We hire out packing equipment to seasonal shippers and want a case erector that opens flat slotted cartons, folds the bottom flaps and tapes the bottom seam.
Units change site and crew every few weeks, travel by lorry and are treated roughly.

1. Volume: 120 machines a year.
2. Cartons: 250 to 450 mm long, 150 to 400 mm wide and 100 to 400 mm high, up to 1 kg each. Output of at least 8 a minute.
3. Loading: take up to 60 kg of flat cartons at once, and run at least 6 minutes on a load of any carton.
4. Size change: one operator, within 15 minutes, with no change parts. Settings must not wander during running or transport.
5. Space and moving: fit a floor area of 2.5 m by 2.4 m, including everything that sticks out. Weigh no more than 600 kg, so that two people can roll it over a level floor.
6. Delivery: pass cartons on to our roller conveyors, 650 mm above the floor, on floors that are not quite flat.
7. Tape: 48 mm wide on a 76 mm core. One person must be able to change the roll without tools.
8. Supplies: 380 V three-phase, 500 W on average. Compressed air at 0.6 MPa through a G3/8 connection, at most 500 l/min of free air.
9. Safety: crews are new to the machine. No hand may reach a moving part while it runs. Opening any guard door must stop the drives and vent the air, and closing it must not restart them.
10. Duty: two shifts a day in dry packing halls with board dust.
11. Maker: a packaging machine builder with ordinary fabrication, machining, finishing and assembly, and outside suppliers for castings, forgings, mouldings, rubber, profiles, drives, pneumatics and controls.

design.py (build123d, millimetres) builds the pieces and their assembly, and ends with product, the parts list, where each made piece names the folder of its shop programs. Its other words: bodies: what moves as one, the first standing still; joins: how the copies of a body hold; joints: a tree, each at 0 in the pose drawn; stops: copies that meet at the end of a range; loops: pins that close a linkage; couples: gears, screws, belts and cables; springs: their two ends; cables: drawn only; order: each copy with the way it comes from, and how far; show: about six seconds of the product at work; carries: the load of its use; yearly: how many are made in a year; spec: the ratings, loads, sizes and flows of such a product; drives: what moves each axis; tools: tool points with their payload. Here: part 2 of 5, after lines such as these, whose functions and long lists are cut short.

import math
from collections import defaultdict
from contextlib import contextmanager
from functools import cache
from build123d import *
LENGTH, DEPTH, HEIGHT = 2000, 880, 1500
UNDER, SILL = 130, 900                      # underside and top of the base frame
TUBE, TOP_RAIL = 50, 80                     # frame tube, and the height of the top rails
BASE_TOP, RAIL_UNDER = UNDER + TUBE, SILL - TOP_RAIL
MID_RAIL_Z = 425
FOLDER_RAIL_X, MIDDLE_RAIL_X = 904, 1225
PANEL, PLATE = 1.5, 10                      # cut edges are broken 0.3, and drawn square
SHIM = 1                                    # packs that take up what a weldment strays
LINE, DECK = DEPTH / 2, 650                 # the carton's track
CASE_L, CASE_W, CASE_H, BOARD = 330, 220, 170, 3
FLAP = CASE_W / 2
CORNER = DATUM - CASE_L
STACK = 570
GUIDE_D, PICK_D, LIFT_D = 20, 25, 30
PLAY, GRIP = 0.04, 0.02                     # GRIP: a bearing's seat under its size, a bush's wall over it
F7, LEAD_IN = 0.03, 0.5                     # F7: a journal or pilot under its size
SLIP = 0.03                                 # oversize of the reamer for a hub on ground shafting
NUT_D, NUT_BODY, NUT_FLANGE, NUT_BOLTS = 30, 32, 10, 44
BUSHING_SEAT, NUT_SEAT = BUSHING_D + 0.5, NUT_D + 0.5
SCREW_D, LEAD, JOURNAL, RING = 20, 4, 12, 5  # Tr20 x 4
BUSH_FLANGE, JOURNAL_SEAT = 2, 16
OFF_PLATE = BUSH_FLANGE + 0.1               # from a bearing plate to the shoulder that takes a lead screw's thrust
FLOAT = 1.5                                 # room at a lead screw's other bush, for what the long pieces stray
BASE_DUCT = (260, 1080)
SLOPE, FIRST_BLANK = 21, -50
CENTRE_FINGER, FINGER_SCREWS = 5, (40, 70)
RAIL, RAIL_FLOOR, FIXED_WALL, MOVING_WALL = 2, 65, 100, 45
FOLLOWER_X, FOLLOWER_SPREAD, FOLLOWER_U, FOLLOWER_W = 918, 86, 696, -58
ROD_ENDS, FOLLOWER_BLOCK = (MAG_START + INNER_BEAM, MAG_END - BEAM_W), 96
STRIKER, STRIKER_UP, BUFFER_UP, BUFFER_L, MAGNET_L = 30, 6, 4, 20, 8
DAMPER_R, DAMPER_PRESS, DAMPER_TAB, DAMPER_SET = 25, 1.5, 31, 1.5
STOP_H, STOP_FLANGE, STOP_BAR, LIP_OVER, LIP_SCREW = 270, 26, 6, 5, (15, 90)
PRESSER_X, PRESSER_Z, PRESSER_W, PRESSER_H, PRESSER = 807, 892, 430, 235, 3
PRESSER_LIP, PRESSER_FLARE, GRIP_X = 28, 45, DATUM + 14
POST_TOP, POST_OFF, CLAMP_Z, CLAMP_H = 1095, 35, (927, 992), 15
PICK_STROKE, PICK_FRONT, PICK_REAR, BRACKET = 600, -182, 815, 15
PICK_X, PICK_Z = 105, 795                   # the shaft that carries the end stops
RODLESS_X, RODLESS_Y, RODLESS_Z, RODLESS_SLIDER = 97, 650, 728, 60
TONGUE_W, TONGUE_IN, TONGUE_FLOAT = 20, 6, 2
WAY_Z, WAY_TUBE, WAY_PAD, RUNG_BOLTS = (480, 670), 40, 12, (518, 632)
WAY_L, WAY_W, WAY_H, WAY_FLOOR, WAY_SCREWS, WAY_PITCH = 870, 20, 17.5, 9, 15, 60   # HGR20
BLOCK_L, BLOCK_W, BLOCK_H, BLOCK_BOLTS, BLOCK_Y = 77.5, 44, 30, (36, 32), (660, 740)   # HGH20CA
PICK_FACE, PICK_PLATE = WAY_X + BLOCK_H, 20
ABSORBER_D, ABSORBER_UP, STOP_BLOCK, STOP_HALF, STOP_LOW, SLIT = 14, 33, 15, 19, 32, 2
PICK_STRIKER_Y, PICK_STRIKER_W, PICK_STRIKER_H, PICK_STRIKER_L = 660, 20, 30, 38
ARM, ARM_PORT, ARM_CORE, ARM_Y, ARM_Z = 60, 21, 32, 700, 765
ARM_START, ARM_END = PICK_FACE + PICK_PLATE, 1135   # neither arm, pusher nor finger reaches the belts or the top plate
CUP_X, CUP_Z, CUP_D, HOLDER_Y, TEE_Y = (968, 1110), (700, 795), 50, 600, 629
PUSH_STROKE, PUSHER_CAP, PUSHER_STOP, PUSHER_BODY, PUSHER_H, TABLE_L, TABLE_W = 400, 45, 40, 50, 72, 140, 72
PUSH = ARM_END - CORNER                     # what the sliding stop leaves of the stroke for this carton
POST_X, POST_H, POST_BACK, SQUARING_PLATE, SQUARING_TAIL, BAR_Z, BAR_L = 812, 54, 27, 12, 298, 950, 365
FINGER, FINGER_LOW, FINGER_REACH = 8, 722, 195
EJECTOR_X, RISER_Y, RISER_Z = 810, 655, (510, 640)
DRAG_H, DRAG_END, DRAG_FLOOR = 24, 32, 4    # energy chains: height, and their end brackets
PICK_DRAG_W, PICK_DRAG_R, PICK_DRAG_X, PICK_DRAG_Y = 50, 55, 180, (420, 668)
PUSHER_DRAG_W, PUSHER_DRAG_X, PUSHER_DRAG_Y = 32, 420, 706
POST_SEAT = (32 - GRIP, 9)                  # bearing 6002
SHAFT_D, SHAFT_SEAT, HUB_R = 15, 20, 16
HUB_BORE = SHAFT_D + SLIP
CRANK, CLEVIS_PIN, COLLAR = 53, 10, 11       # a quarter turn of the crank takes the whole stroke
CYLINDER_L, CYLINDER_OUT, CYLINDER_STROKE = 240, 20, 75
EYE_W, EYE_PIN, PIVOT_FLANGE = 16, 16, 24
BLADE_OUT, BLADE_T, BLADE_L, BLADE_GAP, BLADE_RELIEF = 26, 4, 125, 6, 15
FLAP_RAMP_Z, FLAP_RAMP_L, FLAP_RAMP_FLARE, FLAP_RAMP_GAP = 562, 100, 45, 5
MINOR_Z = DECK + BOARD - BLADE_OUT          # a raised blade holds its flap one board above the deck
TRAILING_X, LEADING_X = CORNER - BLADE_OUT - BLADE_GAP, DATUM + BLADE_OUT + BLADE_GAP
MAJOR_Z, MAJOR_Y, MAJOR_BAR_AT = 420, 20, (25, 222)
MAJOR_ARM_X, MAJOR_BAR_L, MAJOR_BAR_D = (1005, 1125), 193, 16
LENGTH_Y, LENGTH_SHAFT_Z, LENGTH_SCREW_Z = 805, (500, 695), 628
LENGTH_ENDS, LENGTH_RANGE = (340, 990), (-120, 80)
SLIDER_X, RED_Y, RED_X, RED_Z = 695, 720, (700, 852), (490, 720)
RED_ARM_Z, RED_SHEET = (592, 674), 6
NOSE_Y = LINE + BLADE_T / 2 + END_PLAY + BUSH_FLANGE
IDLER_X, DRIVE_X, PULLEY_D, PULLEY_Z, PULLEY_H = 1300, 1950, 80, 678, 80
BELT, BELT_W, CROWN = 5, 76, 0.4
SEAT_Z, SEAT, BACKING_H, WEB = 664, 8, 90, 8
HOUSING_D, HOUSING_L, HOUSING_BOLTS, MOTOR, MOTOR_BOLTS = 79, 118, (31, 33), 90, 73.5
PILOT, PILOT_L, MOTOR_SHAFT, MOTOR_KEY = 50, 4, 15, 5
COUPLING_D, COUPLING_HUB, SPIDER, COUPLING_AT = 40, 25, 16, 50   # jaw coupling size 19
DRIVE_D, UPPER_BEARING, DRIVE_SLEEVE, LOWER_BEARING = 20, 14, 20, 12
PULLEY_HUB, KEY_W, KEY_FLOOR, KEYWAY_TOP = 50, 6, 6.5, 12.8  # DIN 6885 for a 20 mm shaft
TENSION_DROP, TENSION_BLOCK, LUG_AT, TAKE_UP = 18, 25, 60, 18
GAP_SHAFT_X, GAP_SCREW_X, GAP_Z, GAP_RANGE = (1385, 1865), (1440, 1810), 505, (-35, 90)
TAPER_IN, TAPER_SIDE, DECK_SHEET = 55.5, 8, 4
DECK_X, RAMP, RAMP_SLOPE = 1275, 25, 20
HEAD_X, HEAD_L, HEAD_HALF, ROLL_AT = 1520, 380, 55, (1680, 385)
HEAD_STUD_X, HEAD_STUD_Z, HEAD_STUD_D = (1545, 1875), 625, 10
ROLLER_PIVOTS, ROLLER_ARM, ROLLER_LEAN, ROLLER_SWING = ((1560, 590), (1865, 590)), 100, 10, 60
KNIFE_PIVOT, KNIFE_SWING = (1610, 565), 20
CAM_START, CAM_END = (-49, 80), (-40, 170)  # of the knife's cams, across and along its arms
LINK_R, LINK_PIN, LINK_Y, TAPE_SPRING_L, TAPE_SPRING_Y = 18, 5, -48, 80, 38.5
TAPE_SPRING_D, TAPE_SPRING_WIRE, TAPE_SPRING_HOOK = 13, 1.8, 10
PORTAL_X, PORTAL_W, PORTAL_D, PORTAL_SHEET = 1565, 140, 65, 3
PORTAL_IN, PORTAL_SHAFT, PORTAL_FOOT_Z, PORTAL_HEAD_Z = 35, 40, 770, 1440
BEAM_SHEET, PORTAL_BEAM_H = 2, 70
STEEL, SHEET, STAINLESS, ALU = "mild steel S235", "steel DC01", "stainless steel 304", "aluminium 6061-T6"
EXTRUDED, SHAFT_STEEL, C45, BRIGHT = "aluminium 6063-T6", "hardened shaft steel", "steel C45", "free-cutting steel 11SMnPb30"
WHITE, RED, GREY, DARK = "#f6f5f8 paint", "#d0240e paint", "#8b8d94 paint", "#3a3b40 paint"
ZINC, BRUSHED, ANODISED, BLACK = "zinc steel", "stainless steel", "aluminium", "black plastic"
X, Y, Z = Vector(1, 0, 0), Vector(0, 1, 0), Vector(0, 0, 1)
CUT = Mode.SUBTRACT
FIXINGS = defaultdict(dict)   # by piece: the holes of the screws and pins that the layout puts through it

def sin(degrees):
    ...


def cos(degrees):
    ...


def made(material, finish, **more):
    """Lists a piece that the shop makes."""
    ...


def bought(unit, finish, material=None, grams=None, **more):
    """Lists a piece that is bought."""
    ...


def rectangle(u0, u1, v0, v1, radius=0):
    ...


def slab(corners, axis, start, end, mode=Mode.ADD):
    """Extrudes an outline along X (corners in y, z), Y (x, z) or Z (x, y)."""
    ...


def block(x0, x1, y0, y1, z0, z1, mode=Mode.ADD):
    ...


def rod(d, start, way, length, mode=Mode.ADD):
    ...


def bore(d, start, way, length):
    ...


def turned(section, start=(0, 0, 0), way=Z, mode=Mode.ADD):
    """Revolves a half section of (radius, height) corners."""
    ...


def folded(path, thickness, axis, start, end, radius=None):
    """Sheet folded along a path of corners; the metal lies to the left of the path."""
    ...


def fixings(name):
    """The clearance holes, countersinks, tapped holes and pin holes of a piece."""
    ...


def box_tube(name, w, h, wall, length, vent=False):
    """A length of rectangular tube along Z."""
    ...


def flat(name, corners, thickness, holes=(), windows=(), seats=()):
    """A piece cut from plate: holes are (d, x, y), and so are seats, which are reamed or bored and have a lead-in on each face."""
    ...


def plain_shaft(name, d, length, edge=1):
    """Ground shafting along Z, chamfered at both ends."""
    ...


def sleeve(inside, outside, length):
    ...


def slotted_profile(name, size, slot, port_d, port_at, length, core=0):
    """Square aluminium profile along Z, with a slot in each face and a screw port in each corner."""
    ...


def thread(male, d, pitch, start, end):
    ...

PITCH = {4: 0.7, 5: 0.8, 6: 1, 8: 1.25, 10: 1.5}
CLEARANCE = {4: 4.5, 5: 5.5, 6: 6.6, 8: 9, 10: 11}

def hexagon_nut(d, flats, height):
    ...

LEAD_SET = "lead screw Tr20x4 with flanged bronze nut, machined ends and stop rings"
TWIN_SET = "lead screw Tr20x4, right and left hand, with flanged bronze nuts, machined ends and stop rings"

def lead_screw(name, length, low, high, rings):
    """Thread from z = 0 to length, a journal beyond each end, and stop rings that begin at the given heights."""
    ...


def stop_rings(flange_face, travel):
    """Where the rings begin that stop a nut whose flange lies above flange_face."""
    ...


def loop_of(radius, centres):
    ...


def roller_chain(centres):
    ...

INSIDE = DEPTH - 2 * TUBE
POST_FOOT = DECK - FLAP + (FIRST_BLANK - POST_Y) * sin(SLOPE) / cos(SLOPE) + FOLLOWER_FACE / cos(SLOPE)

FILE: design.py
@made(STAINLESS, BRUSHED)
def make_stop_lip():
    """Holds back the edge of the first blank, by as much as the board allows."""
    x, z = LIP_SCREW
    slots = [rectangle(x - 7.75, x + 7.75, side * z - 2.75, side * z + 2.75, 2.75) for side in (-1, 1)]
    return flat("Stop lip", rectangle(-RAIL - LIP_OVER, STOP_FLANGE + 2, -STOP_H / 2, STOP_H / 2, 6), RAIL, windows=slots)


@made(STAINLESS, BRUSHED)
def make_centre_finger():
    first, last = FINGER_SCREWS[0] - LENGTH_RANGE[1], FINGER_SCREWS[1] - LENGTH_RANGE[0]
    corners = [(first - 12, -12, 4), (last + 12, -12, 4), (last + 12, 12, 4), (4, 12, 5), (4, 45, 4), (-4, 45, 4), (-4, 12, 5), (first - 12, 12, 4)]
    slot = rectangle(first - 2.75, last + 2.75, -2.75, 2.75, 2.75)
    return flat("Centre finger", corners, CENTRE_FINGER, windows=[slot])  # is slid to the slot between the flaps


@made(SHAFT_STEEL, "chrome")
def make_follower_rod():
    return plain_shaft("Follower rod", GUIDE_D, ROD_ENDS[1] - SHIM - ROD_ENDS[0], edge=0.3)  # longer than the lathe: sawn and deburred


@made(STAINLESS, BRUSHED)
def make_follower_slide():
    half = FOLLOWER_SPREAD / 2 + 27
    return flat("Follower slide", rectangle(-half, half, -47, 66, 5), 8)


@made(STEEL, ZINC)
def make_follower_striker():
    return flat("Follower striker", rectangle(-STRIKER / 2, STRIKER / 2, -STRIKER / 2, STRIKER / 2), FOLLOWER_BLOCK)


DAMPER = "one-way rotary damper in a steel case, 0.2 N m at 20 rpm, with rubber wheel 50"
DAMPER_SCREWS = (-10, 10)


@bought(DAMPER, ZINC, STEEL)
def make_follower_damper():
    """The slots in its tab let the wheel's squeeze be set."""
    r = CLEARANCE[4] / 2
    with BuildPart() as part:
        slab([(-11, -11, 11), (DAMPER_TAB + 6, -16, 4), (DAMPER_TAB + 6, 16, 4), (-11, 11, 11)], Z, 0, 2)
        for y in DAMPER_SCREWS:
            slab(rectangle(DAMPER_TAB - DAMPER_SET - r, DAMPER_TAB + DAMPER_SET + r, y - r, y + r, r), Z, 0, 2, CUT)
        rod(20, (0, 0, 0), Z, 11)
        bore(6.06, (0, 0, 2), Z, 9)
        bore(14, (0, 0, 2), Z, 5.1)
    return part.part


@bought(DAMPER, "black rubber", "rubber", 30)
def make_damper_wheel():
    with BuildPart() as part:
        turned([(0, 2.05), (6.9, 2.05), (6.9, 7.05), (3, 7.05), (3, 12), (DAMPER_R, 12, 2), (DAMPER_R, 22, 2), (0, 22)])
    return part.part


def studded_disc(d, length):
    with BuildPart() as part:
        turned([(0, -PLATE), (3, -PLATE), (3, 0), (d / 2, 0), (d / 2, length), (0, length)])
    return part.part


M6_STUD = [thread(True, 6, 1, (0, 0, 0), (0, 0, -PLATE))]


@bought("rubber buffer 30 x 20 with M6 steel stud", "black rubber", "rubber", 28, threads=M6_STUD)
def make_follower_buffer():
    return studded_disc(30, BUFFER_L)


@bought("pot magnet 25 x 8 with M6 stud, holds 80 N", ZINC, STEEL, 27, threads=M6_STUD)
def make_parking_magnet():
    return studded_disc(25, MAGNET_L)


@made(STAINLESS, BRUSHED)
def make_follower_post():
    with BuildPart() as part:
        rise = 6 * sin(SLOPE) / cos(SLOPE)
        slab([(-6, rise), (6, -rise), (6, POST_TOP - POST_FOOT), (-6, POST_TOP - POST_FOOT)], X, -15, 15)
    return part.part


@made(STAINLESS, BRUSHED)
def make_pressure_plate():
    bend = PRESSER_H - PRESSER_LIP * cos(PRESSER_FLARE)
    with BuildPart() as part:  # its top edge is turned away from the blanks, and stiffens it
        folded([(0, 0), (bend, 0), (PRESSER_H, PRESSER_LIP * sin(PRESSER_FLARE))], PRESSER, X, 0, PRESSER_W)
        fillet([edge for edge in part.edges() if abs(edge.length - PRESSER) < 1e-6], 12)
        fixings("Pressure plate")
    return part.part


@made(STAINLESS, BRUSHED)
def make_post_clamp():
    front = POST_OFF - PRESSER
    return flat("Post clamp", [(-27, front), (-27, -20, 4), (27, -20, 4), (27, front)], CLAMP_H, windows=[rectangle(-15.4, 15.4, -6.8, 6)])


@bought("wing knob M8 x 18", ZINC, "zinc", threads=[thread(True, 8, 1.25, (0, 0, 0), (0, 0, 18))])
def make_clamp_knob():
    with BuildPart() as part:
        rod(8, (0, 0, 0), Z, 18)
        rod(16, (0, 0, 18), Z, 10)
        slab(rectangle(-22, 22, -4, 4, 3), Z, 24, 38)
    return part.part


@bought("flat corrugated blanks 550 x 390, stack of 80", "#e3ae72 paint", "card", 22000, prop=True)
def make_blank_stack():
    rise, height = STACK * sin(SLOPE) / cos(SLOPE), CASE_H + 2 * FLAP
    with BuildPart() as part:
        slab([(0, 0), (0, height), (-STACK, rise + height), (-STACK, rise)], X, 0, CASE_L + CASE_W)
        chamfer([edge for edge in part.edges() if -STACK < edge.center().Y < 0 and edge.center().Z < height], RAIL)
        block(CASE_W - 5, CASE_W + 5, -12, 0, 0, FLAP, CUT)  # the slot between the flaps, in the first blanks only
    return part.part


@bought("corrugated carton 330 x 220 x 170, bottom folded", "#e3ae72 paint", "card", 275, prop=True)
def make_carton():
    with BuildPart() as part:
        block(0, CASE_L, -CASE_W / 2, CASE_W / 2, 0, CASE_H + FLAP)
        block(BOARD, CASE_L - BOARD, BOARD - CASE_W / 2, CASE_W / 2 - BOARD, 2 * BOARD, CASE_H + FLAP, CUT)
    return part.part


# ---------------------------------------------------------------- pick unit, pusher and squaring arm

ARM_SLOT = [(u, ARM / 2 - depth) for u, depth in ((4.1, 0), (4.1, 4), (9, 4), (9, 7.5), (5, 11.5))]   # slot 8
RODLESS = "magnetically coupled rodless cylinder 32 x 850 with floating bracket, flow valves and three reed switches"
PUSHER = "guided rodless cylinder 32 x 400 with cushions, sliding stop with shock absorbers, flow valves and two reed switches"
PUSHER_L = PUSH_STROKE + TABLE_L + PUSHER_STOP + 2 * PUSHER_CAP
PUSHER_X, TABLE_X = ARM_END - PUSHER_L, ARM_END - PUSHER_CAP - PUSH - TABLE_L
ARM_TOP = ARM_Z + ARM / 2
TABLE_TOP = ARM_TOP + PUSHER_H
PICK_TAIL = BASE_TOP + 2 * PICK_DRAG_R      # lower end of the pick plate


@made(STEEL, GREY)
def make_way_tube():
    return box_tube("Way tube", WAY_TUBE, WAY_TUBE, 4, DEPTH)


@made(STEEL, GREY)
def make_way_rung():
    return flat("Way rung", rectangle(-TUBE / 2, TUBE / 2, WAY_Z[0] + WAY_TUBE / 2, WAY_Z[1] - WAY_TUBE / 2), PLATE)


@made(STEEL, GREY)
def make_way_pad():
    """Both pads are milled and drilled in one set-up after welding, so that the rails lie parallel."""
    return flat("Way pad", rectangle(0, WAY_L, -15, 15), WAY_PAD)


@made(SHAFT_STEEL, "chrome")
def make_upper_pick_shaft():
    return plain_shaft("Upper pick shaft", PICK_D, PICK_REAR - SHIM - PICK_FRONT)


@bought(RODLESS, "steel", STAINLESS, 1700)
def make_pick_cylinder():
    length = PICK_REAR - SHIM - PICK_FRONT
    with BuildPart() as part:
        rod(34, (0, 0, 0), Z, length)
        for z in (0, length - 30):
            slab(rectangle(-24, 24, -24, 24, 4), Z, z, z + 30)
            rod(14, (0, 24, z + 15), Y, 18)
        fixings("Pick cylinder")
    return part.part


@bought(RODLESS, ANODISED, ALU, 750)
def make_pick_piston():
    half = RODLESS_SLIDER / 2
    with BuildPart() as part:
        slab(rectangle(-half, half, -half, half, 4), Z, -40, 40)
        bore(34.1, (0, 0, -40), Z, 80)
        block(half - TONGUE_IN - TONGUE_FLOAT, half, -half, half, -(TONGUE_W + PLAY) / 2, (TONGUE_W + PLAY) / 2, CUT)
    return part.part


@bought(RODLESS, ZINC, STEEL)
def make_pick_tongue():
    """Takes the slider's thrust in its groove, and leaves it free across the tube."""
    with BuildPart() as part:
        block(RODLESS_SLIDER / 2 - TONGUE_IN, PICK_FACE - RODLESS_X, -22, 22, -TONGUE_W / 2, TONGUE_W / 2)
        fixings("Pick tongue")
    return part.part


@made(C45, "blackened steel")
def make_pick_striker():
    w, h = PICK_STRIKER_W / 2, PICK_STRIKER_H / 2
    return flat("Pick striker", rectangle(-w, w, -h, h), PICK_STRIKER_L)


def unslit_stop_block():
    holes = [(PICK_D + SLIP, 0, 0), (ABSORBER_D, 0, ABSORBER_UP)]   # the second is tapped M14 x 1.5
    return flat("Stop block", rectangle(-STOP_HALF, STOP_HALF, -STOP_LOW, ABSORBER_UP + 15, 4), STOP_BLOCK, holes)


@made(ALU, ANODISED, threads=[thread(False, ABSORBER_D, 1.5, (0, ABSORBER_UP, 0), (0, ABSORBER_UP, STOP_BLOCK))])
def make_stop_block():
    with BuildPart() as part:
        add(unslit_stop_block())
        block(-SLIT / 2, SLIT / 2, -STOP_LOW, 0, 0, STOP_BLOCK, CUT)
    return part.part


@bought("shock absorber M14 x 1.5, stroke 11, 14 J, drawn closed", "blackened steel", C45, 65, threads=[thread(True, ABSORBER_D, 1.5, (0, 0, 8), (0, 0, 67))])
def make_shock_absorber():
    with BuildPart() as part:
        rod(10, (0, 0, 0), Z, 8)
        rod(ABSORBER_D, (0, 0, 8), Z, 59)
    return part.part


@bought("ISO4035 M14x1.5", ZINC)
def make_absorber_nut():
    return hexagon_nut(ABSORBER_D, 21, 7)


@made(STEEL, DARK)
def make_pick_plate():
    front, leg, rear = BLOCK_Y[0] - 39, BLOCK_Y[0] + 40, BLOCK_Y[1] + 39
    top, waist = PICK_Z + ABSORBER_UP + PICK_STRIKER_H / 2, WAY_Z[1] - 24
    corners = [(front, top, 8), (ARM_Y + ARM / 2, top, 8), (rear, WAY_Z[1] + 30, 20), (rear, waist, 8), (leg, waist, 15),
               (leg, PICK_TAIL), (leg - 40, PICK_TAIL), (front, WAY_Z[0] - 30, 30)]
    return flat("Pick plate", corners, PICK_PLATE)


@made(STEEL, ZINC)
def make_chain_bracket():
    corners = rectangle(PICK_FACE, PICK_DRAG_X + PICK_DRAG_W / 2, PICK_DRAG_Y[1] - 8, PICK_DRAG_Y[1] + DRAG_END, 3)
    return flat("Chain bracket", corners, 5)


def chain_end(name, width):
    """The bracket at either end of an energy chain, which leaves it toward -X; the lines are tied to it."""
    with BuildPart() as part:
        slab([(0, 0), (DRAG_END, 0), (DRAG_END, DRAG_FLOOR + 2), (8, DRAG_H), (0, DRAG_H)], Y, -width / 2, width / 2)
        block(0, DRAG_END, 3 - width / 2, width / 2 - 3, DRAG_FLOOR, DRAG_H, CUT)
        fixings(name)
    return part.part


@bought("energy chain 18 x 38, radius 55, 540 long, with end brackets", BLACK, "PA6-GF30")
def make_pick_chain_end():
    return chain_end("Pick chain end", PICK_DRAG_W)


@bought("energy chain 18 x 25, radius 42, 520 long, with end brackets", BLACK, "PA6-GF30")
def make_pusher_chain_end():
    return chain_end("Pusher chain end", PUSHER_DRAG_W)


@made(EXTRUDED, ANODISED)
def make_pick_arm():
    return slotted_profile("Pick arm", ARM, ARM_SLOT, 6.8, ARM_PORT, ARM_END - ARM_START, ARM_CORE)


@bought("slot nut 8, two M6", ZINC, STEEL)
def make_slot_nut():
    with BuildPart() as part:  # under the lips of a slot, which lie on z = 0
        slab([(-8.7, 0), (-8.7, -3.3), (-5.5, -6.5), (5.5, -6.5), (8.7, -3.3), (8.7, 0), (3.9, 0), (3.9, 2), (-3.9, 2), (-3.9, 0)], X, -18, 18)
        fixings("Slot nut")
    return part.part


@made(ALU, ANODISED)
def make_cup_spacer():
    return flat("Cup spacer", rectangle(-20, 20, -15, 15), ARM_Y - ARM / 2 - HOLDER_Y - 8)


@made(ALU, DARK)
def make_cup_holder():
    slots = [rectangle(-6.3, 6.3, *span, 6.3) for span in ((-95, -22), (22, 120))]
    return flat("Cup holder", rectangle(-20, 20, -105, 135, 8), 8, windows=slots)


@bought("suction cup 50 on M12 stem with push-in fitting", "black rubber", "TPU", 12)
def make_suction_cup():
    r = CUP_D / 2
    with BuildPart() as part:
        turned([(r, 0), (r, 1.5), (15, 8), (22, 14), (11, 21), (11, 27), (6, 27), (6, 19), (17, 14), (11, 8), (r - 3, 0)])
    return part.part


@bought("suction cup 50 on M12 stem with push-in fitting", "steel", "brass C360", 55, threads=[thread(True, 12, 1.75, (0, 0, 40), (0, 0, 66))])
def make_cup_stem():
    with BuildPart() as part:
        turned([(2, 19), (6, 19), (6, 27), (9, 27), (9, 36), (6, 36), (6, 66), (5, 66), (5, 74), (2, 74)])
    return part.part


def cup_fitting(through):
    """A tee has a port toward each end of X; an elbow only toward -X, and so ends its line."""
    with BuildPart() as part:
        rod(14, (0, 0, 0), Z, 17)
        rod(11, (-15, 0, 11), X, 30 if through else 15)
        bore(10, (0, 0, 0), Z, 6)
        bore(4, (0, 0, 0), Z, 13)
        bore(4, (-15, 0, 11), X, 30 if through else 15)
    return part.part


@bought("push-in tee for 6 mm tube", BLACK, "PBT-GF30")
def make_cup_tee():
    return cup_fitting(through=True)


@bought("push-in elbow for 6 mm tube", BLACK, "PBT-GF30")
def make_cup_elbow():
    return cup_fitting(through=False)


@bought("vacuum ejector -85 kPa with filter, silencer and vacuum switch", "#8b8d94 plastic", ALU, 180)
def make_ejector():
    with BuildPart() as part:
        block(-45, 45, -14, 14, 0, 20)
        rod(16, (-45, 0, 9), -X, 12)
        for y in (-7, 7):
            rod(11, (45, y, 10), X, 10)
        rod(16, (30, 14, 9), Y, 30)
        fixings("Ejector")
    return part.part


def cable_duct(name, width, height, length):
    with BuildPart() as part:
        block(0, length, -width / 2, width / 2, 0, height)
        block(0, length, 1.5 - width / 2, width / 2 - 1.5, 2, height - 1.5, CUT)
        for _, _, start, *_ in FIXINGS[name].values():
            bore(12, (start.X, start.Y, 4), Z, height)
        fixings(name)
    return part.part


@bought("cable duct 25 x 50", DARK, "PVC")
def make_riser_duct():
    return cable_duct("Riser duct", 25, 50, RISER_Z[1] - RISER_Z[0])


@bought("cable duct 45 x 60", "#8b8d94 plastic", "PVC")
def make_base_duct():
    return cable_duct("Base duct", 45, 60, BASE_DUCT[1] - BASE_DUCT[0])


def pusher_guide(play=0):
    """Section of the guide rail on the pusher's barrel."""
    half = [(8 + play, 0), (8 + play, 6 - play), (12 + play, 6 - play), (12 + play, 12 + play)]
    return [(y, PUSHER_BODY + z) for y, z in half + [(-y, z) for y, z in reversed(half)]]


@bought(PUSHER, DARK, ALU, 4900)
def make_pusher_cylinder():
    with BuildPart() as part:  # the 32 bore lies in the barrel, between solid end caps
        block(0, PUSHER_L, -ARM / 2, ARM / 2, 0, PUSHER_BODY)
        slab(pusher_guide(), X, PUSHER_CAP, PUSHER_L - PUSHER_CAP)
        for x in (0, PUSHER_L - PUSHER_CAP):
            block(x, x + PUSHER_CAP, -ARM / 2, ARM / 2, 0, PUSHER_H - 6)
        fixings("Pusher cylinder")
    return part.part


def pusher_rider(name, length, top, plungers=0):
    with BuildPart() as part:
        block(0, length - plungers, -TABLE_W / 2, TABLE_W / 2, PUSHER_BODY + PLAY, top)
        slab(pusher_guide(PLAY), X, 0, length, CUT)
        for y in (-29, 29) * bool(plungers):
            rod(8, (length - plungers, y, PUSHER_BODY + 10), X, plungers)  # shock absorbers, drawn closed
        fixings(name)
    return part.part


@bought(PUSHER, ANODISED, ALU, 750)
def make_pusher_table():
    return pusher_rider("Pusher table", TABLE_L, PUSHER_H)


@bought(PUSHER, ZINC, STEEL, 300)
def make_pusher_stop():
    return pusher_rider("Pusher stop", PUSHER_STOP, PUSHER_H - 2, plungers=4)


@made(STEEL, ZINC)
def make_pusher_strap():
    return flat("Pusher strap", rectangle(-22, 22, -14, ARM / 2 + 22, 4), 6)


def bearing_plate(name, corners):
    with BuildPart() as part:
        slab(corners, Z, 0, SQUARING_PLATE)
        bore(28, (0, 0, 0), Z, SQUARING_PLATE)
        r, depth = POST_SEAT[0] / 2, POST_SEAT[1]
        turned([(0, 0), (r + LEAD_IN, 0), (r, LEAD_IN), (r, depth), (0, depth)], (0, 0, SQUARING_PLATE), -Z, CUT)
        fixings(name)
    return part.part


@made(ALU, ANODISED)
def make_squaring_base():
    tail = -SQUARING_TAIL
    return bearing_plate("Squaring base", [(27, -36, 5), (27, 36, 5), (-110, 36), (tail, 23, 3), (tail, -58, 5), (-250, -58), (-110, -36)])


@made(ALU, ANODISED)
def make_squaring_cap():
    return bearing_plate("Squaring cap", rectangle(-27, 27, -24, 35, 5))


@made(ALU, ANODISED)
def make_squaring_post():
    return flat("Squaring post", rectangle(-23, 23, 0, POST_H), SQUARING_PLATE)


SQUARING_D = SHAFT_D + 0.01                 # k5 in its bearings
FINGER_SEAT = CORNER - POST_X - FINGER


@made(C45, "blackened steel")
def make_squaring_shaft():
    return plain_shaft("Squaring shaft", SQUARING_D, BAR_Z + 25 - TABLE_TOP - 2)


@made(STEEL, DARK)
def make_squaring_bar():
    corners = [(-16, 22, 6), (-16, -20), (-12, -50), (-12, -BAR_L, 4), (FINGER_SEAT, -BAR_L), (FINGER_SEAT, 65 - BAR_L), (12, 85 - BAR_L), (12, -50), (16, -20), (16, 22, 6)]
    return flat("Squaring bar", corners, 12, seats=[(HUB_BORE, 0, 0)])


@made(ALU, ANODISED)
def make_squaring_finger():
    """Hangs from the bar's tip; its foot lies along the carton's end wall, folds it square and pushes it."""
    low, foot = FINGER_LOW - BAR_Z, FINGER_LOW + 23 - BAR_Z
    corners = [(0, 17, 4), (0, low, 8), (FINGER_REACH, low, 8), (FINGER_REACH, foot, 8), (30, foot, 5), (30, -25, 10), (65, -5, 4), (65, 17, 4)]
    return flat("Squaring finger", corners, FINGER)


# ---------------------------------------------------------------- flap folders

CYLINDER = "pivot cylinder 32 x 75 with rod clevis, cushions, flow valves and reed switches"
FOLDER_D = SHAFT_D - F7


@bought(CYLINDER, ANODISED, ALU, 420)
def make_cylinder_barrel():
    with BuildPart() as part:  # pivots about Z, the rod runs along X
        rod(35, (14, 0, 0), X, 158)
        slab([(-14, -14, 13), (16, -14), (16, 14), (-14, 14, 13)], Z, -EYE_W / 2, EYE_W / 2)
        for x in (30, 158):
            rod(12, (x, 15, 0), Y, 22)
        block(45, 140, 17, 22, -3, 3)  # reed switches
        bore(32, (44, 0, 0), X, CYLINDER_STROKE + 14)
        bore(12.06, (130, 0, 0), X, 42)
        bore(EYE_PIN + PLAY, (0, 0, -EYE_W / 2), Z, EYE_W)
    return part.part


@bought(CYLINDER, "chrome", C45, 260)
def make_cylinder_rod():
    with BuildPart() as part:
        rod(31.9, (44.03, 0, 0), X, 14)
        rod(12, (58, 0, 0), X, CYLINDER_L - 108)
        slab([(CYLINDER_L - 52, -10), (CYLINDER_L + 12, -10, 6), (CYLINDER_L + 12, 10, 6), (CYLINDER_L - 52, 10)], Z, -10, 10)
        block(CYLINDER_L - 40, CYLINDER_L + 12, -10, 10, -5.2, 5.2, CUT)
        bore(CLEVIS_PIN, (CYLINDER_L, 0, -10), Z, 20)
    return part.part


@bought("clevis pin 10 x 24, grooved", ZINC, C45)
def make_clevis_pin():
    with BuildPart() as part:
        r = CLEVIS_PIN / 2 - 0.02
        turned([(0, -14), (r - 0.5, -14), (r, -13.5), (r, -11.25), (4, -11.25), (4, -10.2), (r, -10.2), (r, 10), (7, 10), (7, 13), (0, 13)])
    return part.part


PIVOT_L = CYLINDER_OUT + EYE_W / 2 + 0.2


@made(C45, "blackened steel")
def make_cylinder_pivot():
    """A screw draws its broad foot down on the plate, so that the screw isn't bent."""
    foot, r, hollow = CYLINDER_OUT - EYE_W / 2 - 0.2, (EYE_PIN - F7) / 2, CLEARANCE[10] / 2
    with BuildPart() as part:
        turned([(hollow, 0), (PIVOT_FLANGE / 2, 0), (PIVOT_FLANGE / 2, foot), (r, foot), (r, PIVOT_L - LEAD_IN), (r - LEAD_IN, PIVOT_L), (hollow, PIVOT_L)])
    return part.part


@made(STEEL, ZINC)
def make_crank():
    corners = [(-HUB_R, -HUB_R, HUB_R), (10, -HUB_R), (CRANK - 15, -11), (CRANK + 11, -11, 11),
               (CRANK + 11, 11, 11), (CRANK - 15, 11), (10, HUB_R), (-HUB_R, HUB_R, HUB_R)]
    return flat("Crank", corners, PLATE, seats=[(HUB_BORE, 0, 0), (CLEVIS_PIN, CRANK, 0)])


@made(BRIGHT, ZINC)
def make_shaft_collar():
    r = HUB_BORE / 2
    with BuildPart() as part:  # the boss at z = 0 bears on a bush or an inner ring
        turned([(r + 0.5, 0), (10, 0), (10, 1), (15, 1), (15, COLLAR), (r + 0.5, COLLAR), (r, COLLAR - 0.5), (r, 0.5)])
        fixings("Shaft collar")
    return part.part


@made(STAINLESS, BRUSHED)
def make_blade_hub():
    return flat("Blade hub", rectangle(1 - HUB_R, HUB_R - 1, 1 - HUB_R, HUB_R - 1, HUB_R - 1), PLATE, seats=[(HUB_BORE, 0, 0)])


@made(STAINLESS, BRUSHED)
def make_folder_blade():
    """Lifts a minor flap with its edge, which falls back to let a splayed flap by. It drops out before the major flaps meet."""
    tip = BLADE_OUT - BLADE_RELIEF
    corners = [(-HUB_R - 2, HUB_R + 2, HUB_R + 2), (-HUB_R - 2, -15, 20), (tip - 24, -BLADE_L, 10), (tip, -BLADE_L, 10),
               (BLADE_OUT, -20, 60), (BLADE_OUT, HUB_R + 2, 8)]
    return flat("Folder blade", corners, BLADE_T, seats=[(HUB_BORE, 0, 0)])


@made(STEEL, GREY)
def make_flap_ramp():
    """Leads the hanging leading flap past the taper side and the blade."""
    back = FLAP_RAMP_FLARE + 12
    return flat("Flap ramp", [(0, 0), (0, -15, 40), (FLAP_RAMP_FLARE, -FLAP_RAMP_L, 5), (back, -FLAP_RAMP_L, 5), (back, 0)], 6)


TRAILING_START = LINE - BLADE_T / 2 - PLATE - 2


@made(C45, "blackened steel")
def make_trailing_shaft():
    return plain_shaft("Trailing shaft", FOLDER_D, RED_Y + 2 * PLATE + CYLINDER_OUT + 12 - TRAILING_START)


@made(C45, "blackened steel")
def make_leading_shaft():
    return plain_shaft("Leading shaft", FOLDER_D, 2 * TAPER_IN + 22)


MAJOR_X = (FOLDER_RAIL_X + TUBE / 2 + SHIM + PLATE, MIDDLE_RAIL_X - TUBE / 2 - PLATE)   # inner faces of the bearing plates
MAJOR_STUD = CRANK * sin(45) + CYLINDER_L - MAJOR_Y
MAJOR_PIN_Z = MAJOR_Z - CRANK * cos(45)


@made(C45, "blackened steel")
def make_major_shaft():
    return plain_shaft("Major shaft", FOLDER_D, MAJOR_X[1] - MAJOR_X[0] + 2 * PLATE + 4)


@made(STEEL, GREY)
def make_major_plate():
    corners = [(-75, UNDER + 5, 5), (95, UNDER + 5, 5), (95, BASE_TOP, 30), (MAJOR_STUD + 22, MAJOR_PIN_Z - 20, 12), (MAJOR_STUD + 22, MAJOR_PIN_Z + 22, 12),
               (85, MAJOR_PIN_Z + 22, 15), (70, MAJOR_Z + 24, 15), (-75, MAJOR_Z + 24, 15)]
    window = [(-45, BASE_TOP + 20, 15), (70, BASE_TOP + 20, 15), (MAJOR_STUD - 25, MAJOR_PIN_Z - 15, 10), (-45, MAJOR_PIN_Z - 15, 15)]
    return flat("Major plate", corners, PLATE, windows=[window], seats=[(SHAFT_SEAT, y, MAJOR_Z) for y in (-MAJOR_Y, MAJOR_Y)])


@made(STAINLESS, BRUSHED)
def make_bowed_arm():
    u, v = MAJOR_BAR_AT
    corners = [(-HUB_R, -HUB_R, HUB_R), (30, -HUB_R, 30), (95, 70, 60), (85, 190, 60), (u + 2, v + 4), (u - 4, v - 4), (u - 2, v - 14),
               (62, 172, 40), (70, 80, 40), (22, HUB_R, 10), (-HUB_R, HUB_R, HUB_R)]
    return flat("Bowed arm", corners, PLATE, [(MAJOR_BAR_D, u, v)], seats=[(HUB_BORE, 0, 0)])


@made(STAINLESS, BRUSHED)
def make_folder_bar():
    return plain_shaft("Folder bar", MAJOR_BAR_D, MAJOR_BAR_L)


# ---------------------------------------------------------------- red carriage of the trailing folder

TRAILING_STUD = (TRAILING_X - CRANK * sin(45) - CYLINDER_L, MINOR_Z - CRANK * cos(45))
LENGTH_SHOULDER = LENGTH_ENDS[0] + OFF_PLATE


@made(STEEL, GREY)
def make_length_plate():
    low, high = LENGTH_SHAFT_Z
    return flat("Length plate", rectangle(LENGTH_Y - 20, DEPTH - 8, low - 22, high + 22, 5), PLATE, seats=[(JOURNAL_SEAT, LENGTH_Y, LENGTH_SCREW_Z)])


@made(SHAFT_STEEL, "chrome")
def make_length_shaft():
    return plain_shaft("Length shaft", GUIDE_D, LENGTH_ENDS[1] - LENGTH_ENDS[0])


@bought(LEAD_SET, "steel", C45)
def make_length_screw():
    return lead_screw("Length screw", LENGTH_ENDS[1] - BUSH_FLANGE - FLOAT - LENGTH_SHOULDER, LENGTH_SHOULDER + 40, 12 + FLOAT,
                      stop_rings(SLIDER_X + PLATE - LENGTH_SHOULDER, LENGTH_RANGE))


@made(STEEL, GREY)
def make_length_slider():
    front, rear, z = RED_Y + 2 * PLATE, LENGTH_Y + 34, TRAILING_STUD[1]
    corners = [(front, 470), (rear, 470, 5), (rear, 718, 5), (front, 718), (front, z + 24), (front + 42, z + 24, 8), (front + 42, z - 54, 8), (front, z - 54)]
    return flat("Length slider", corners, PLATE, [(NUT_SEAT, LENGTH_Y, LENGTH_SCREW_Z)] + [(BUSHING_SEAT, LENGTH_Y, z) for z in LENGTH_SHAFT_Z])


@made(STEEL, GREY)
def make_slider_face():
    x, z = TRAILING_STUD
    corners = [(600, 465, 4), (690, 465, 4), (690, 498), (770, 498, 4), (770, 718, 4), (620, 718, 10), (x - 20, z + 50, 10), (x - 20, z - 22, 10), (600, z - 22)]
    return flat("Slider face", corners, PLATE)


@made(STEEL, RED)
def make_red_plate():
    return flat("Red plate", rectangle(*RED_X, *RED_Z, 3), PLATE, seats=[(SHAFT_SEAT, TRAILING_X, MINOR_Z)])


@made(STEEL, RED)
def make_red_hood():
    return flat("Red hood", [(715, RED_Y), (RED_X[1], RED_Y), (RED_X[1], 825, 5), (715, 825, 5)], RED_SHEET)


@made(STEEL, RED)
def make_lower_red_arm():
    return flat("Lower red arm", [(735, RED_Y), (785, NOSE_Y, 5), (850, NOSE_Y, 5), (850, RED_Y)], RED_SHEET)


@made(STEEL, RED)
def make_upper_red_arm():
    return flat("Upper red arm", [(745, RED_Y), (792, 530, 5), (850, 530, 5), (850, RED_Y)], RED_SHEET)


@made(STEEL, RED)
def make_red_web():
    low, high = RED_ARM_Z[0] + RED_SHEET, RED_ARM_Z[1]
    return flat("Red web", [(RED_Y, low), (RED_Y, high), (535, high), (NOSE_Y + PLATE, MINOR_Z + 15), (NOSE_Y + PLATE, low)], RED_SHEET)


@made(STEEL, RED)
def make_red_nose():
    low = RED_ARM_Z[0] + RED_SHEET - MINOR_Z
    return flat("Red nose", [(-38, low), (18, low), (18, 19, 18), (-38, 19, 3)], PLATE, seats=[(SHAFT_SEAT, 0, 0)])


# ---------------------------------------------------------------- taper frame and tape head

LEADING_STUD = (LEADING_X + CRANK * sin(45) + CYLINDER_L, MINOR_Z - CRANK * cos(45))
TAPER_FEET_X = (MIDDLE_RAIL_X + 2, LENGTH - TUBE / 2)
TAPE_HEAD = "bottom tape head for 48 mm tape, with linked, sprung applying and buffing arms and a sprung knife"

@made(STEEL, GREY)
def make_taper_side():
    (left, right), foot, top = TAPER_FEET_X, BASE_TOP + PLATE, DECK - DECK_SHEET
    corners = [(left - 16, foot), (left + 16, foot), (left + 24, 560, 25), (right - 24, 560, 25), (right - 16, foot), (right + 16, foot),
               (right + 20, top), (DECK_X + 3, top), (DECK_X - 28, top - 13), (LEADING_X + 19, top - 13), (LEADING_X + 19, top, 12),
               (LEADING_X - 20, top, 18), (LEADING_X - 20, 580, 20)]
    r, floor = HEAD_STUD_D / 2 + 0.25, HEAD_STUD_Z - HEAD_STUD_D / 2
    slots = [[(x - r, floor, r), (x + r, floor, r), (x + r, top + 1), (x - r, top + 1)] for x in HEAD_STUD_X]   # the tape head hangs in them
    return flat("Taper side", corners, TAPER_SIDE, windows=slots, seats=[(SHAFT_SEAT, LEADING_X, MINOR_Z)])


@made(STEEL, GREY)
def make_taper_foot():
    return flat("Taper foot", rectangle(-22, 22, -105, 105, 5), PLATE)


@made(STAINLESS, BRUSHED)
def make_deck():
    with BuildPart() as part:  # its ramp lifts the folded flaps in
        folded([(DECK_X - RAMP * cos(RAMP_SLOPE), -RAMP * sin(RAMP_SLOPE)), (DECK_X, 0), (LENGTH - 3, 0)], DECK_SHEET, Y, -73, 73)
        fillet([edge for edge in part.edges() if abs(edge.length - DECK_SHEET) < 1e-6], 10)
        slab(rectangle(HEAD_X - 2, HEAD_X + HEAD_L + 2, -TAPER_IN - 0.5, TAPER_IN + 0.5, 1), Z, 0, DECK_SHEET, CUT)
        for x in HEAD_STUD_X:
            slab(rectangle(x - 7, x + 7, -TAPER_IN - TAPER_SIDE, TAPER_IN + TAPER_SIDE, 2), Z, 0, DECK_SHEET, CUT)
        fixings("Deck")
    return part.part


def swung(pivot, turn, across, along):
    """A point of an arm that leans by turn toward +X, as (x, z)."""
    return pivot[0] + across * cos(turn) + along * sin(turn), pivot[1] - across * sin(turn) + along * cos(turn)


KNIFE_LEAN = 54
LINK_LEAN = (-ROLLER_SWING / 2, 180 + ROLLER_SWING / 2)   # one pin over its pivot and one under, so the arms fold toward each other
LINK_PINS = [swung(pivot, lean, 0, LINK_R) for pivot, lean in zip(ROLLER_PIVOTS, LINK_LEAN)]
KNIFE_PIN = swung(KNIFE_PIVOT, KNIFE_LEAN, LINK_R, 0)
SPRING_ANCHORS = [(LINK_PINS[1][0] - TAPE_SPRING_L, LINK_PINS[1][1]), (KNIFE_PIN[0] + TAPE_SPRING_L, KNIFE_PIN[1])]
SPRING_PIN_Y = TAPE_SPRING_Y - 3.5


def lug_with_pin(lean, y, pin_y):
    """On the hub of one of the tape head's arms."""
    corners = [(*swung((0, 0), lean, across, along), radius) for across, along, radius in ((-5, 0, 0), (5, 0, 0), (5, LINK_R + 5, 5), (-5, LINK_R + 5, 5))]
    slab(corners, Y, y, y + 4)
    x, z = swung((0, 0), lean, 0, LINK_R)
    rod(LINK_PIN, (x, pin_y, z), Y, y - pin_y)


@bought(TAPE_HEAD, ZINC, STEEL, 4300)
def make_tape_head_frame():
    with BuildPart() as part:
        for y in (-HEAD_HALF, HEAD_HALF - 5):
            slab(rectangle(HEAD_X, HEAD_X + HEAD_L, 540, DECK - 2, 8), Y, y, y + 5)
        slab([(ROLL_AT[0] - 40, 545), (ROLL_AT[0] - 25, ROLL_AT[1] - 25, 20), (ROLL_AT[0] + 25, ROLL_AT[1] - 25, 20), (ROLL_AT[0] + 40, 545)], Y, HEAD_HALF - 5, HEAD_HALF)
        rod(76, (ROLL_AT[0], -28, ROLL_AT[1]), Y, HEAD_HALF + 23)
        for x, z in (*ROLLER_PIVOTS, KNIFE_PIVOT):
            rod(10, (x, -HEAD_HALF, z), Y, 2 * HEAD_HALF)
        for x in (HEAD_X + 20, HEAD_X + HEAD_L - 20):
            rod(20, (x, -HEAD_HALF + 5, 553), Y, 2 * HEAD_HALF - 10)
        stops = [(swung(pivot, way * turn, way * across, 28), 20) for pivot, way in zip(ROLLER_PIVOTS, (1, -1))
                 for turn, across in ((ROLLER_LEAN, -14), (ROLLER_LEAN + ROLLER_SWING, 14))]
        stops += [(swung(KNIFE_PIVOT, turn, across, 70), 8) for turn, across in ((KNIFE_LEAN, -12), (KNIFE_LEAN + KNIFE_SWING, 12))]
        for (x, z), length in stops:
            rod(8, (x, HEAD_HALF - 5, z), -Y, length)
        for x, z in SPRING_ANCHORS:
            rod(LINK_PIN, (x, SPRING_PIN_Y, z), Y, HEAD_HALF - SPRING_PIN_Y)
        for x in HEAD_STUD_X:
            for out in (-Y, Y):
                rod(HEAD_STUD_D, Vector(x, 0, HEAD_STUD_Z) + out * HEAD_HALF, out, TAPER_SIDE)
    return part.part


def tape_arm(lean, sprung):
    with BuildPart() as part:
        for y in (-34, 30):
            slab(rectangle(-10, 10, -10, ROLLER_ARM + 10, 10), Y, y, y + 4)
        rod(16, (0, -49.9, 0), Y, 99.8)
        rod(10, (0, -30, ROLLER_ARM), Y, 60)
        lug_with_pin(lean, LINK_Y + 2, LINK_Y - 1.8)
        if sprung:
            lug_with_pin(lean, 42, SPRING_PIN_Y)
        bore(10.06, (0, -50, 0), Y, 100)
    return part.part


@bought(TAPE_HEAD, ZINC, STEEL)
def make_roller_arm():
    return tape_arm(LINK_LEAN[0] - ROLLER_LEAN, sprung=False)


@bought(TAPE_HEAD, ZINC, STEEL)
def make_buffing_arm():
    return tape_arm(LINK_LEAN[1] + ROLLER_LEAN, sprung=True)


@bought(TAPE_HEAD, ZINC, STEEL)
def make_arm_link():
    length = math.dist(*LINK_PINS)
    with BuildPart() as part:
        slab(loop_of(5, length), Z, -1.5, 1.5)
        for x in (0, length):
            bore(LINK_PIN + 0.06, (x, 0, -1.5), Z, 3)
    return part.part


@bought(TAPE_HEAD, "steel", "spring steel", 20)
def make_tape_spring():
    """Extension spring of 1.8 mm music wire with 24 coils, 65 long between its eyes when free."""
    eye, coil, wire = LINK_PIN / 2, TAPE_SPRING_D / 2, TAPE_SPRING_WIRE
    with BuildPart() as part:  # its coils are drawn as a tube
        turned(rectangle(coil - wire, coil, TAPE_SPRING_HOOK, TAPE_SPRING_L - TAPE_SPRING_HOOK), way=X)
        for x, inward in ((0, 1), (TAPE_SPRING_L, -1)):
            turned(rectangle(eye, eye + wire, -wire / 2, wire / 2), (x, 0, 0), Y)
            root = x + (TAPE_SPRING_HOOK + 1) * inward
            slab([(x, eye + 0.2), (root, coil - wire), (root, coil - 0.2), (x, eye + wire - 0.2)], Y, -wire / 2, wire / 2)
    return part.part


@bought(TAPE_HEAD, "black rubber", "rubber", 90)
def make_tape_roller():
    with BuildPart() as part:
        turned(rectangle(5, 20, -29.5, 29.5), (0, 0, ROLLER_ARM), Y)
    return part.part


@bought(TAPE_HEAD, "#e8761a paint", STEEL)
def make_tape_knife():
    """The carton rides on its two cams, which hold the teeth clear of the tape until the tail has passed their tips."""
    side = [(-8, -8, 8), (8, -8, 8), (8, 124, 8), (CAM_END[0] + 10, CAM_END[1], 5), (*CAM_END, 5), (*CAM_START, 10), (-8, CAM_START[1], 5)]
    with BuildPart() as part:
        for y in (-46, 42):
            slab(side, Y, y, y + 4)
        rod(16, (0, -49.9, 0), Y, 99.8)
        block(-6, 6, -42, 42, 114, 120)
        teeth = [(-42 if k % 2 else -34, 32.5 - 3.25 * k) for k in range(21)]
        slab([(-5, -32.5), (-5, 32.5), *teeth], Z, 118, 119.5)
        lug_with_pin(90, 42, SPRING_PIN_Y)
        bore(10.06, (0, -50, 0), Y, 100)
    return part.part


@bought(TAPE_HEAD, "#b98a4a plastic", "PP", 1450)
def make_tape_roll():
    return sleeve(76, 220, 48)


# ---------------------------------------------------------------- side belts

BELT_CENTRES = DRIVE_X - IDLER_X
GEARMOTOR = "geared induction motor 380 V three-phase 200 W, 1:18, 78 rpm"
JAW_COUPLING = "flexible jaw coupling size 19, steel hubs bored 20 and 15 with keyways, 64 Shore D spider, 21 N m, 42 peak"
BEARINGS_L = UPPER_BEARING + DRIVE_SLEEVE + LOWER_BEARING
SHAFT_FOOT = SEAT_Z - COUPLING_AT - COUPLING_HUB
PULLEY_KEY, HUB_KEY = (PULLEY_Z + PULLEY_HUB / 2, 28), (SHAFT_FOOT + COUPLING_HUB / 2, 20)   # middle and length
GAP_SHOULDER = TUBE + BUSH_FLANGE + 3       # the screw floats here, and is located at the rear


@made(STEEL, RED)
def make_belt_seat():
    return flat("Belt seat", loop_of(PULLEY_D / 2, BELT_CENTRES), SEAT, [(41, BELT_CENTRES, 0)], [rectangle(-TAKE_UP - 8.2, TAKE_UP + 8.2, -8.2, 8.2, 8.2)])


@made(STEEL, RED)
def make_belt_web():
    low, waist = GAP_Z - 35, DECK - 12
    a, b, c, d = GAP_SHAFT_X[0] - 28, GAP_SCREW_X[0] + 32, GAP_SCREW_X[1] - 32, GAP_SHAFT_X[1] + 28
    corners = [(a, SEAT_Z), (a, low, 5), (b, low, 5), (b, waist, 25), (c, waist, 25), (c, low, 5), (d, low, 5), (d, SEAT_Z)]
    r = NUT_SEAT / 2
    forks = [[(x - r, low - 1), (x + r, low - 1), (x + r, GAP_Z + r, r), (x - r, GAP_Z + r, r)] for x in GAP_SCREW_X]   # drop over the nuts
    return flat("Belt web", corners, WEB, [(BUSHING_SEAT, x, GAP_Z) for x in GAP_SHAFT_X], forks)


@made(STEEL, RED)
def make_belt_backing():
    return box_tube("Belt backing", PULLEY_D, BACKING_H, 3, BELT_CENTRES - 120)


@made(STEEL, RED, threads=[thread(False, 8, PITCH[8], (0, -TENSION_DROP, 0), (0, -TENSION_DROP, PLATE))])
def make_tension_lug():
    return flat("Tension lug", [(-14, -TENSION_DROP - 13, 4), (14, -TENSION_DROP - 13, 4), (14, 0), (-14, 0)], PLATE)


@made(STEEL, ZINC)
def make_tension_block():
    return flat("Tension block", rectangle(-20, 24, -15, 15), TENSION_BLOCK)


@made(SHEET, RED)
def make_belt_cover():
    r = PULLEY_D / 2 + 2
    return flat("Belt cover", loop_of(r, BELT_CENTRES), 3)


@made(ALU, ANODISED)
def make_drive_housing():
    r, upper, lower, spigot, room = HOUSING_D / 2, (47 - GRIP) / 2, (42 - GRIP) / 2, (PILOT - F7) / 2, COUPLING_D / 2 + 2
    end = -HOUSING_L - PILOT_L
    with BuildPart() as part:  # seats of a 6204 and a 6004 above the coupling's room; its spigot centres the motor plate
        turned([(upper + LEAD_IN, 0), (r, 0), (r, -HOUSING_L), (spigot, -HOUSING_L), (spigot, end + LEAD_IN), (spigot - LEAD_IN, end), (room, end),
                (room, 1 - COUPLING_AT), (18.5, 1 - COUPLING_AT), (18.5, -BEARINGS_L), (lower, -BEARINGS_L), (lower, -UPPER_BEARING - LEAD_IN),
                (lower + LEAD_IN, -UPPER_BEARING), (upper, -UPPER_BEARING), (upper, -LEAD_IN)])
        fixings("Drive housing")
    return part.part


@made(C45, "blackened steel")
def make_drive_shaft():
    """Its one shoulder lies under the lower bearing, where the belt doesn't bend it; the end screw draws pulley, sleeves and rings against it."""
    collar, seats, top = SEAT_Z - BEARINGS_L - SHAFT_FOOT, SEAT_Z - SHAFT_FOOT, PULLEY_Z + PULLEY_HUB - 0.5 - SHAFT_FOOT
    tight, sliding = (DRIVE_D + 0.01) / 2, (DRIVE_D - 0.02) / 2   # k5 in the bearings, g6 in pulley and coupling
    with BuildPart() as part:
        turned([(0, 0), (sliding - 1, 0), (sliding, 1), (sliding, COUPLING_HUB), (12.5, COUPLING_HUB), (12.5, collar), (tight, collar),
                (tight, seats), (sliding, seats + 1), (sliding, top - 1), (sliding - 1, top), (0, top)])
        for middle, length in (PULLEY_KEY, HUB_KEY):
            z = middle - SHAFT_FOOT
            slab(rectangle(-KEY_W / 2, KEY_W / 2, z - length / 2, z + length / 2, KEY_W / 2), Y, KEY_FLOOR, tight, CUT)
        fixings("Drive shaft")
    return part.part


def parallel_key(length):
    with BuildPart() as part:
        slab(rectangle(-KEY_W / 2, KEY_W / 2, -length / 2, length / 2, KEY_W / 2), Y, KEY_FLOOR, KEY_FLOOR + KEY_W)
    return part.part


@bought("parallel key DIN 6885 A 6 x 6 x 28", "steel", C45)
def make_pulley_key():
    return parallel_key(PULLEY_KEY[1])


@bought("parallel key DIN 6885 A 6 x 6 x 20", "steel", C45)
def make_hub_key():
    return parallel_key(HUB_KEY[1])


@made(BRIGHT, "blackened steel")
def make_drive_sleeve():
    return sleeve(DRIVE_D + 0.2, 25, DRIVE_SLEEVE)


@made(BRIGHT, "blackened steel")
def make_pulley_spacer():
    return sleeve(DRIVE_D + 0.2, 27, PULLEY_Z - SEAT_Z)


@made(BRIGHT, "blackened steel")
def make_idler_sleeve():
    return sleeve(20.2, 25, 36)


def crowned_rim():
    """The crown keeps the belt from running down."""
    r = PULLEY_D / 2
    lower = [(r - 1, 0), (r - CROWN, 0.6), (r, PULLEY_H / 4)]
    return lower + [(radius, PULLEY_H - z) for radius, z in reversed(lower)]


@made(ALU, ANODISED)
def make_drive_pulley():
    with BuildPart() as part:
        turned([(DRIVE_D / 2 + LEAD_IN, 0), *crowned_rim(), (28, PULLEY_H), (28, PULLEY_HUB), (DRIVE_D / 2, PULLEY_HUB), (DRIVE_D / 2, LEAD_IN)])
        block(0, KEYWAY_TOP, -KEY_W / 2, KEY_W / 2, 0, PULLEY_HUB, CUT)
    return part.part


@made(ALU, ANODISED)
def make_idler_pulley():
    seat = (47 - GRIP) / 2
    with BuildPart() as part:  # hangs by its lip on the upper 6204
        turned([(24, 0), *crowned_rim(), (20.5, PULLEY_H), (20.5, 68), (seat, 68), (seat, 0.5)])
    return part.part


@made(C45, "blackened steel")
def make_idler_stud():
    sliding = 19.99 / 2                     # g6 in the inner rings, which stand still
    with BuildPart() as part:
        turned([(0, -7), (7.5, -7), (8, -6.5), (8, 0), (14, 0), (14, 10), (sliding, 10), (sliding, 72.5), (9, 73.5), (0, 73.5)])
        fixings("Idler stud")
    return part.part


@made(STEEL, ZINC)
def make_end_washer():
    return flat("End washer", rectangle(-14, 14, -14, 14, 14), 3)


@made(STEEL, ZINC)
def make_motor_plate():
    return flat("Motor plate", rectangle(-MOTOR / 2, MOTOR / 2, -MOTOR / 2, MOTOR / 2, 6), PLATE, seats=[(PILOT, 0, 0)])  # one bore centres housing and motor


def wedge(middle, half):
    """A jaw, or a leg of the spider, between two rays."""
    return [(r * cos(middle + side * half), r * sin(middle + side * half)) for r, side in ((11, -1), (COUPLING_D / 2, -1), (COUPLING_D / 2, 1), (11, 1))]


def jaw_hub(name, d, key, keyway_top, first_jaw):
    r = (d + GRIP) / 2
    with BuildPart() as part:  # straight jaws
        turned([(r + LEAD_IN, 0), (COUPLING_D / 2, 0), (COUPLING_D / 2, COUPLING_HUB), (r, COUPLING_HUB), (r, LEAD_IN)])
        block(-key / 2, key / 2, 0, keyway_top, 0, COUPLING_HUB, CUT)
        for k in range(3):
            slab(wedge(first_jaw + 120 * k, 20), Z, COUPLING_HUB, COUPLING_HUB + SPIDER - 1)
        fixings(name)
    return part.part


@bought(JAW_COUPLING, "blackened steel", C45)
def make_coupling():
    return jaw_hub("Coupling", DRIVE_D, KEY_W, KEYWAY_TOP, 30)


@bought(JAW_COUPLING, "blackened steel", C45)
def make_motor_hub():
    return jaw_hub("Motor hub", MOTOR_SHAFT, MOTOR_KEY, 9.8, 90)


@bought(JAW_COUPLING, "#2e9e4a plastic", "TPU")
def make_coupling_spider():
    with BuildPart() as part:
        turned(rectangle(8.5, 10.3, 0, SPIDER))
        for turn in range(0, 360, 60):
            first, *middle, last = wedge(turn, 10)
            slab([tuple(0.85 * u for u in first), *middle, tuple(0.85 * u for u in last)], Z, 0, SPIDER)
    return part.part


@bought(GEARMOTOR, "#a9adb3 paint", "aluminium A380", 5200)
def make_gearmotor():
    with BuildPart() as part:
        slab(rectangle(-MOTOR / 2, MOTOR / 2, -MOTOR / 2, MOTOR / 2, 8), Z, -60, 0)
        rod(MOTOR - 2, (0, 0, -60), -Z, 150)
        r = (PILOT - F7) / 2
        turned([(0, 0), (r, 0), (r, PILOT_L - LEAD_IN), (r - LEAD_IN, PILOT_L), (0, PILOT_L)])
        with PolarLocations(MOTOR / 2 - 1, 9, -112, 252):
            with Locations((0, 0, -135)):
                Box(8, 7, 110, mode=CUT)  # cooling ribs
        block(-75, -35, -28, 28, -175, -105)
        rod(20, (-62, 0, -175), -Z, 18)  # gland of the terminal box
        bore(MOTOR_SHAFT + 0.06, (0, 0, PILOT_L), -Z, PILOT_L + 10)
        bore(24, (0, 0, -10), -Z, 20.1)
        fixings("Gearmotor")
    return part.part


@bought(GEARMOTOR, "steel", C45)
def make_gearmotor_shaft():
    with BuildPart() as part:
        r = MOTOR_SHAFT / 2
        turned([(0, -30.05), (11.95, -30.05), (11.95, -10.05), (r, -10.05), (r, 37), (r - 1, 38), (0, 38)])
        slab(rectangle(-MOTOR_KEY / 2, MOTOR_KEY / 2, 13, 35, MOTOR_KEY / 2), Y, r - 3, r + 2)  # its key, DIN 6885
    return part.part


@bought("endless rough-top belt 76 x 5 x 1550", "black rubber", "rubber")
def make_side_belt():
    with BuildPart() as part:
        slab(loop_of(PULLEY_D / 2 + BELT, BELT_CENTRES), Z, 0, BELT_W)
        slab(loop_of(PULLEY_D / 2, BELT_CENTRES), Z, 0, BELT_W, CUT)
    return part.part


@made(SHAFT_STEEL, "chrome")
def make_gap_shaft():
    return plain_shaft("Gap shaft", GUIDE_D, INSIDE + PLATE + 5)


def gap_screw(name, rear):
    face, middle = CASE_W / 2 + BELT, LINE - GAP_SHOULDER
    inner, outer = face - NUT_FLANGE + GAP_RANGE[0], face + NUT_BODY + GAP_RANGE[1]
    length = DEPTH - TUBE + PLATE - OFF_PLATE - GAP_SHOULDER
    return lead_screw(name, length, 15, rear, [middle - outer - RING, middle - inner, middle + inner - RING, middle + outer])


@bought(TWIN_SET, "steel", C45)
def make_gap_screw():
    return gap_screw("Gap screw", 76)


@bought(TWIN_SET, "steel", C45)
def make_second_gap_screw():
    return gap_screw("Second gap screw", 39)


@made(STEEL, ZINC)
def make_bush_carrier():
    return flat("Bush carrier", [(-16, -50, 8), (16, -50, 8), (34, 0, 30), (16, 50, 8), (-16, 50, 8), (-34, 0, 30)], PLATE, seats=[(JOURNAL_SEAT, 0, 0)])


@bought("roller chain 06B-1, 93 links with an offset link", "blackened steel", C45, 360)
def make_gap_chain():
    return roller_chain(GAP_SCREW_X[1] - GAP_SCREW_X[0])


# ---------------------------------------------------------------- portal and top plate

PORTAL_SHOULDER = PORTAL_FOOT_Z + PLATE + OFF_PLATE
PORTAL_SPAN = INSIDE - 2 * SHIM
PORTAL_CENTRES = PORTAL_SPAN - 2 * PORTAL_IN
LIFT_BAR_L = PORTAL_SPAN - 2 * PORTAL_D - 20


@made(STEEL, RED)
def make_portal_post():
    half = PORTAL_W / 2
    with BuildPart() as part:
        folded([(-half, PORTAL_D), (-half, 0), (half, 0), (half, PORTAL_D)], PORTAL_SHEET, Z, MID_RAIL_Z - TUBE / 2, HEIGHT - 5)
        fixings("Portal post")
    return part.part


def portal_plate(name):
    half, back = PORTAL_W / 2 - PORTAL_SHEET, PORTAL_SHEET
    corners = [(-half, PORTAL_D), (-half, back + 4), (4 - half, back), (half - 4, back), (half, back + 4), (half, PORTAL_D)]
    return flat(name, corners, PLATE, seats=[(JOURNAL_SEAT, 0, PORTAL_IN)])


@made(STEEL, RED)
def make_portal_foot():
    return portal_plate("Portal foot")


@made(STEEL, RED)
def make_portal_head():
    return portal_plate("Portal head")


@made(STAINLESS, BRUSHED)
def make_post_cover():
    return flat("Post cover", rectangle(-26, 26, PORTAL_FOOT_Z - 6, PORTAL_HEAD_Z + PLATE + 6, 2), 2)


@made(SHEET, RED)
def make_portal_beam():
    half = PORTAL_W / 2 + BEAM_SHEET
    with BuildPart() as part:
        folded([(half, -PORTAL_BEAM_H), (half, 0), (-half, 0), (-half, -PORTAL_BEAM_H)], BEAM_SHEET, Y, 0, PORTAL_SPAN)
        bore(16, (0, PORTAL_IN, 0), -Z, BEAM_SHEET)
        fixings("Portal beam")
    return part.part


@made(SHAFT_STEEL, "chrome")
def make_portal_shaft():
    return plain_shaft("Portal shaft", GUIDE_D, PORTAL_HEAD_Z - PORTAL_FOOT_Z - PLATE)
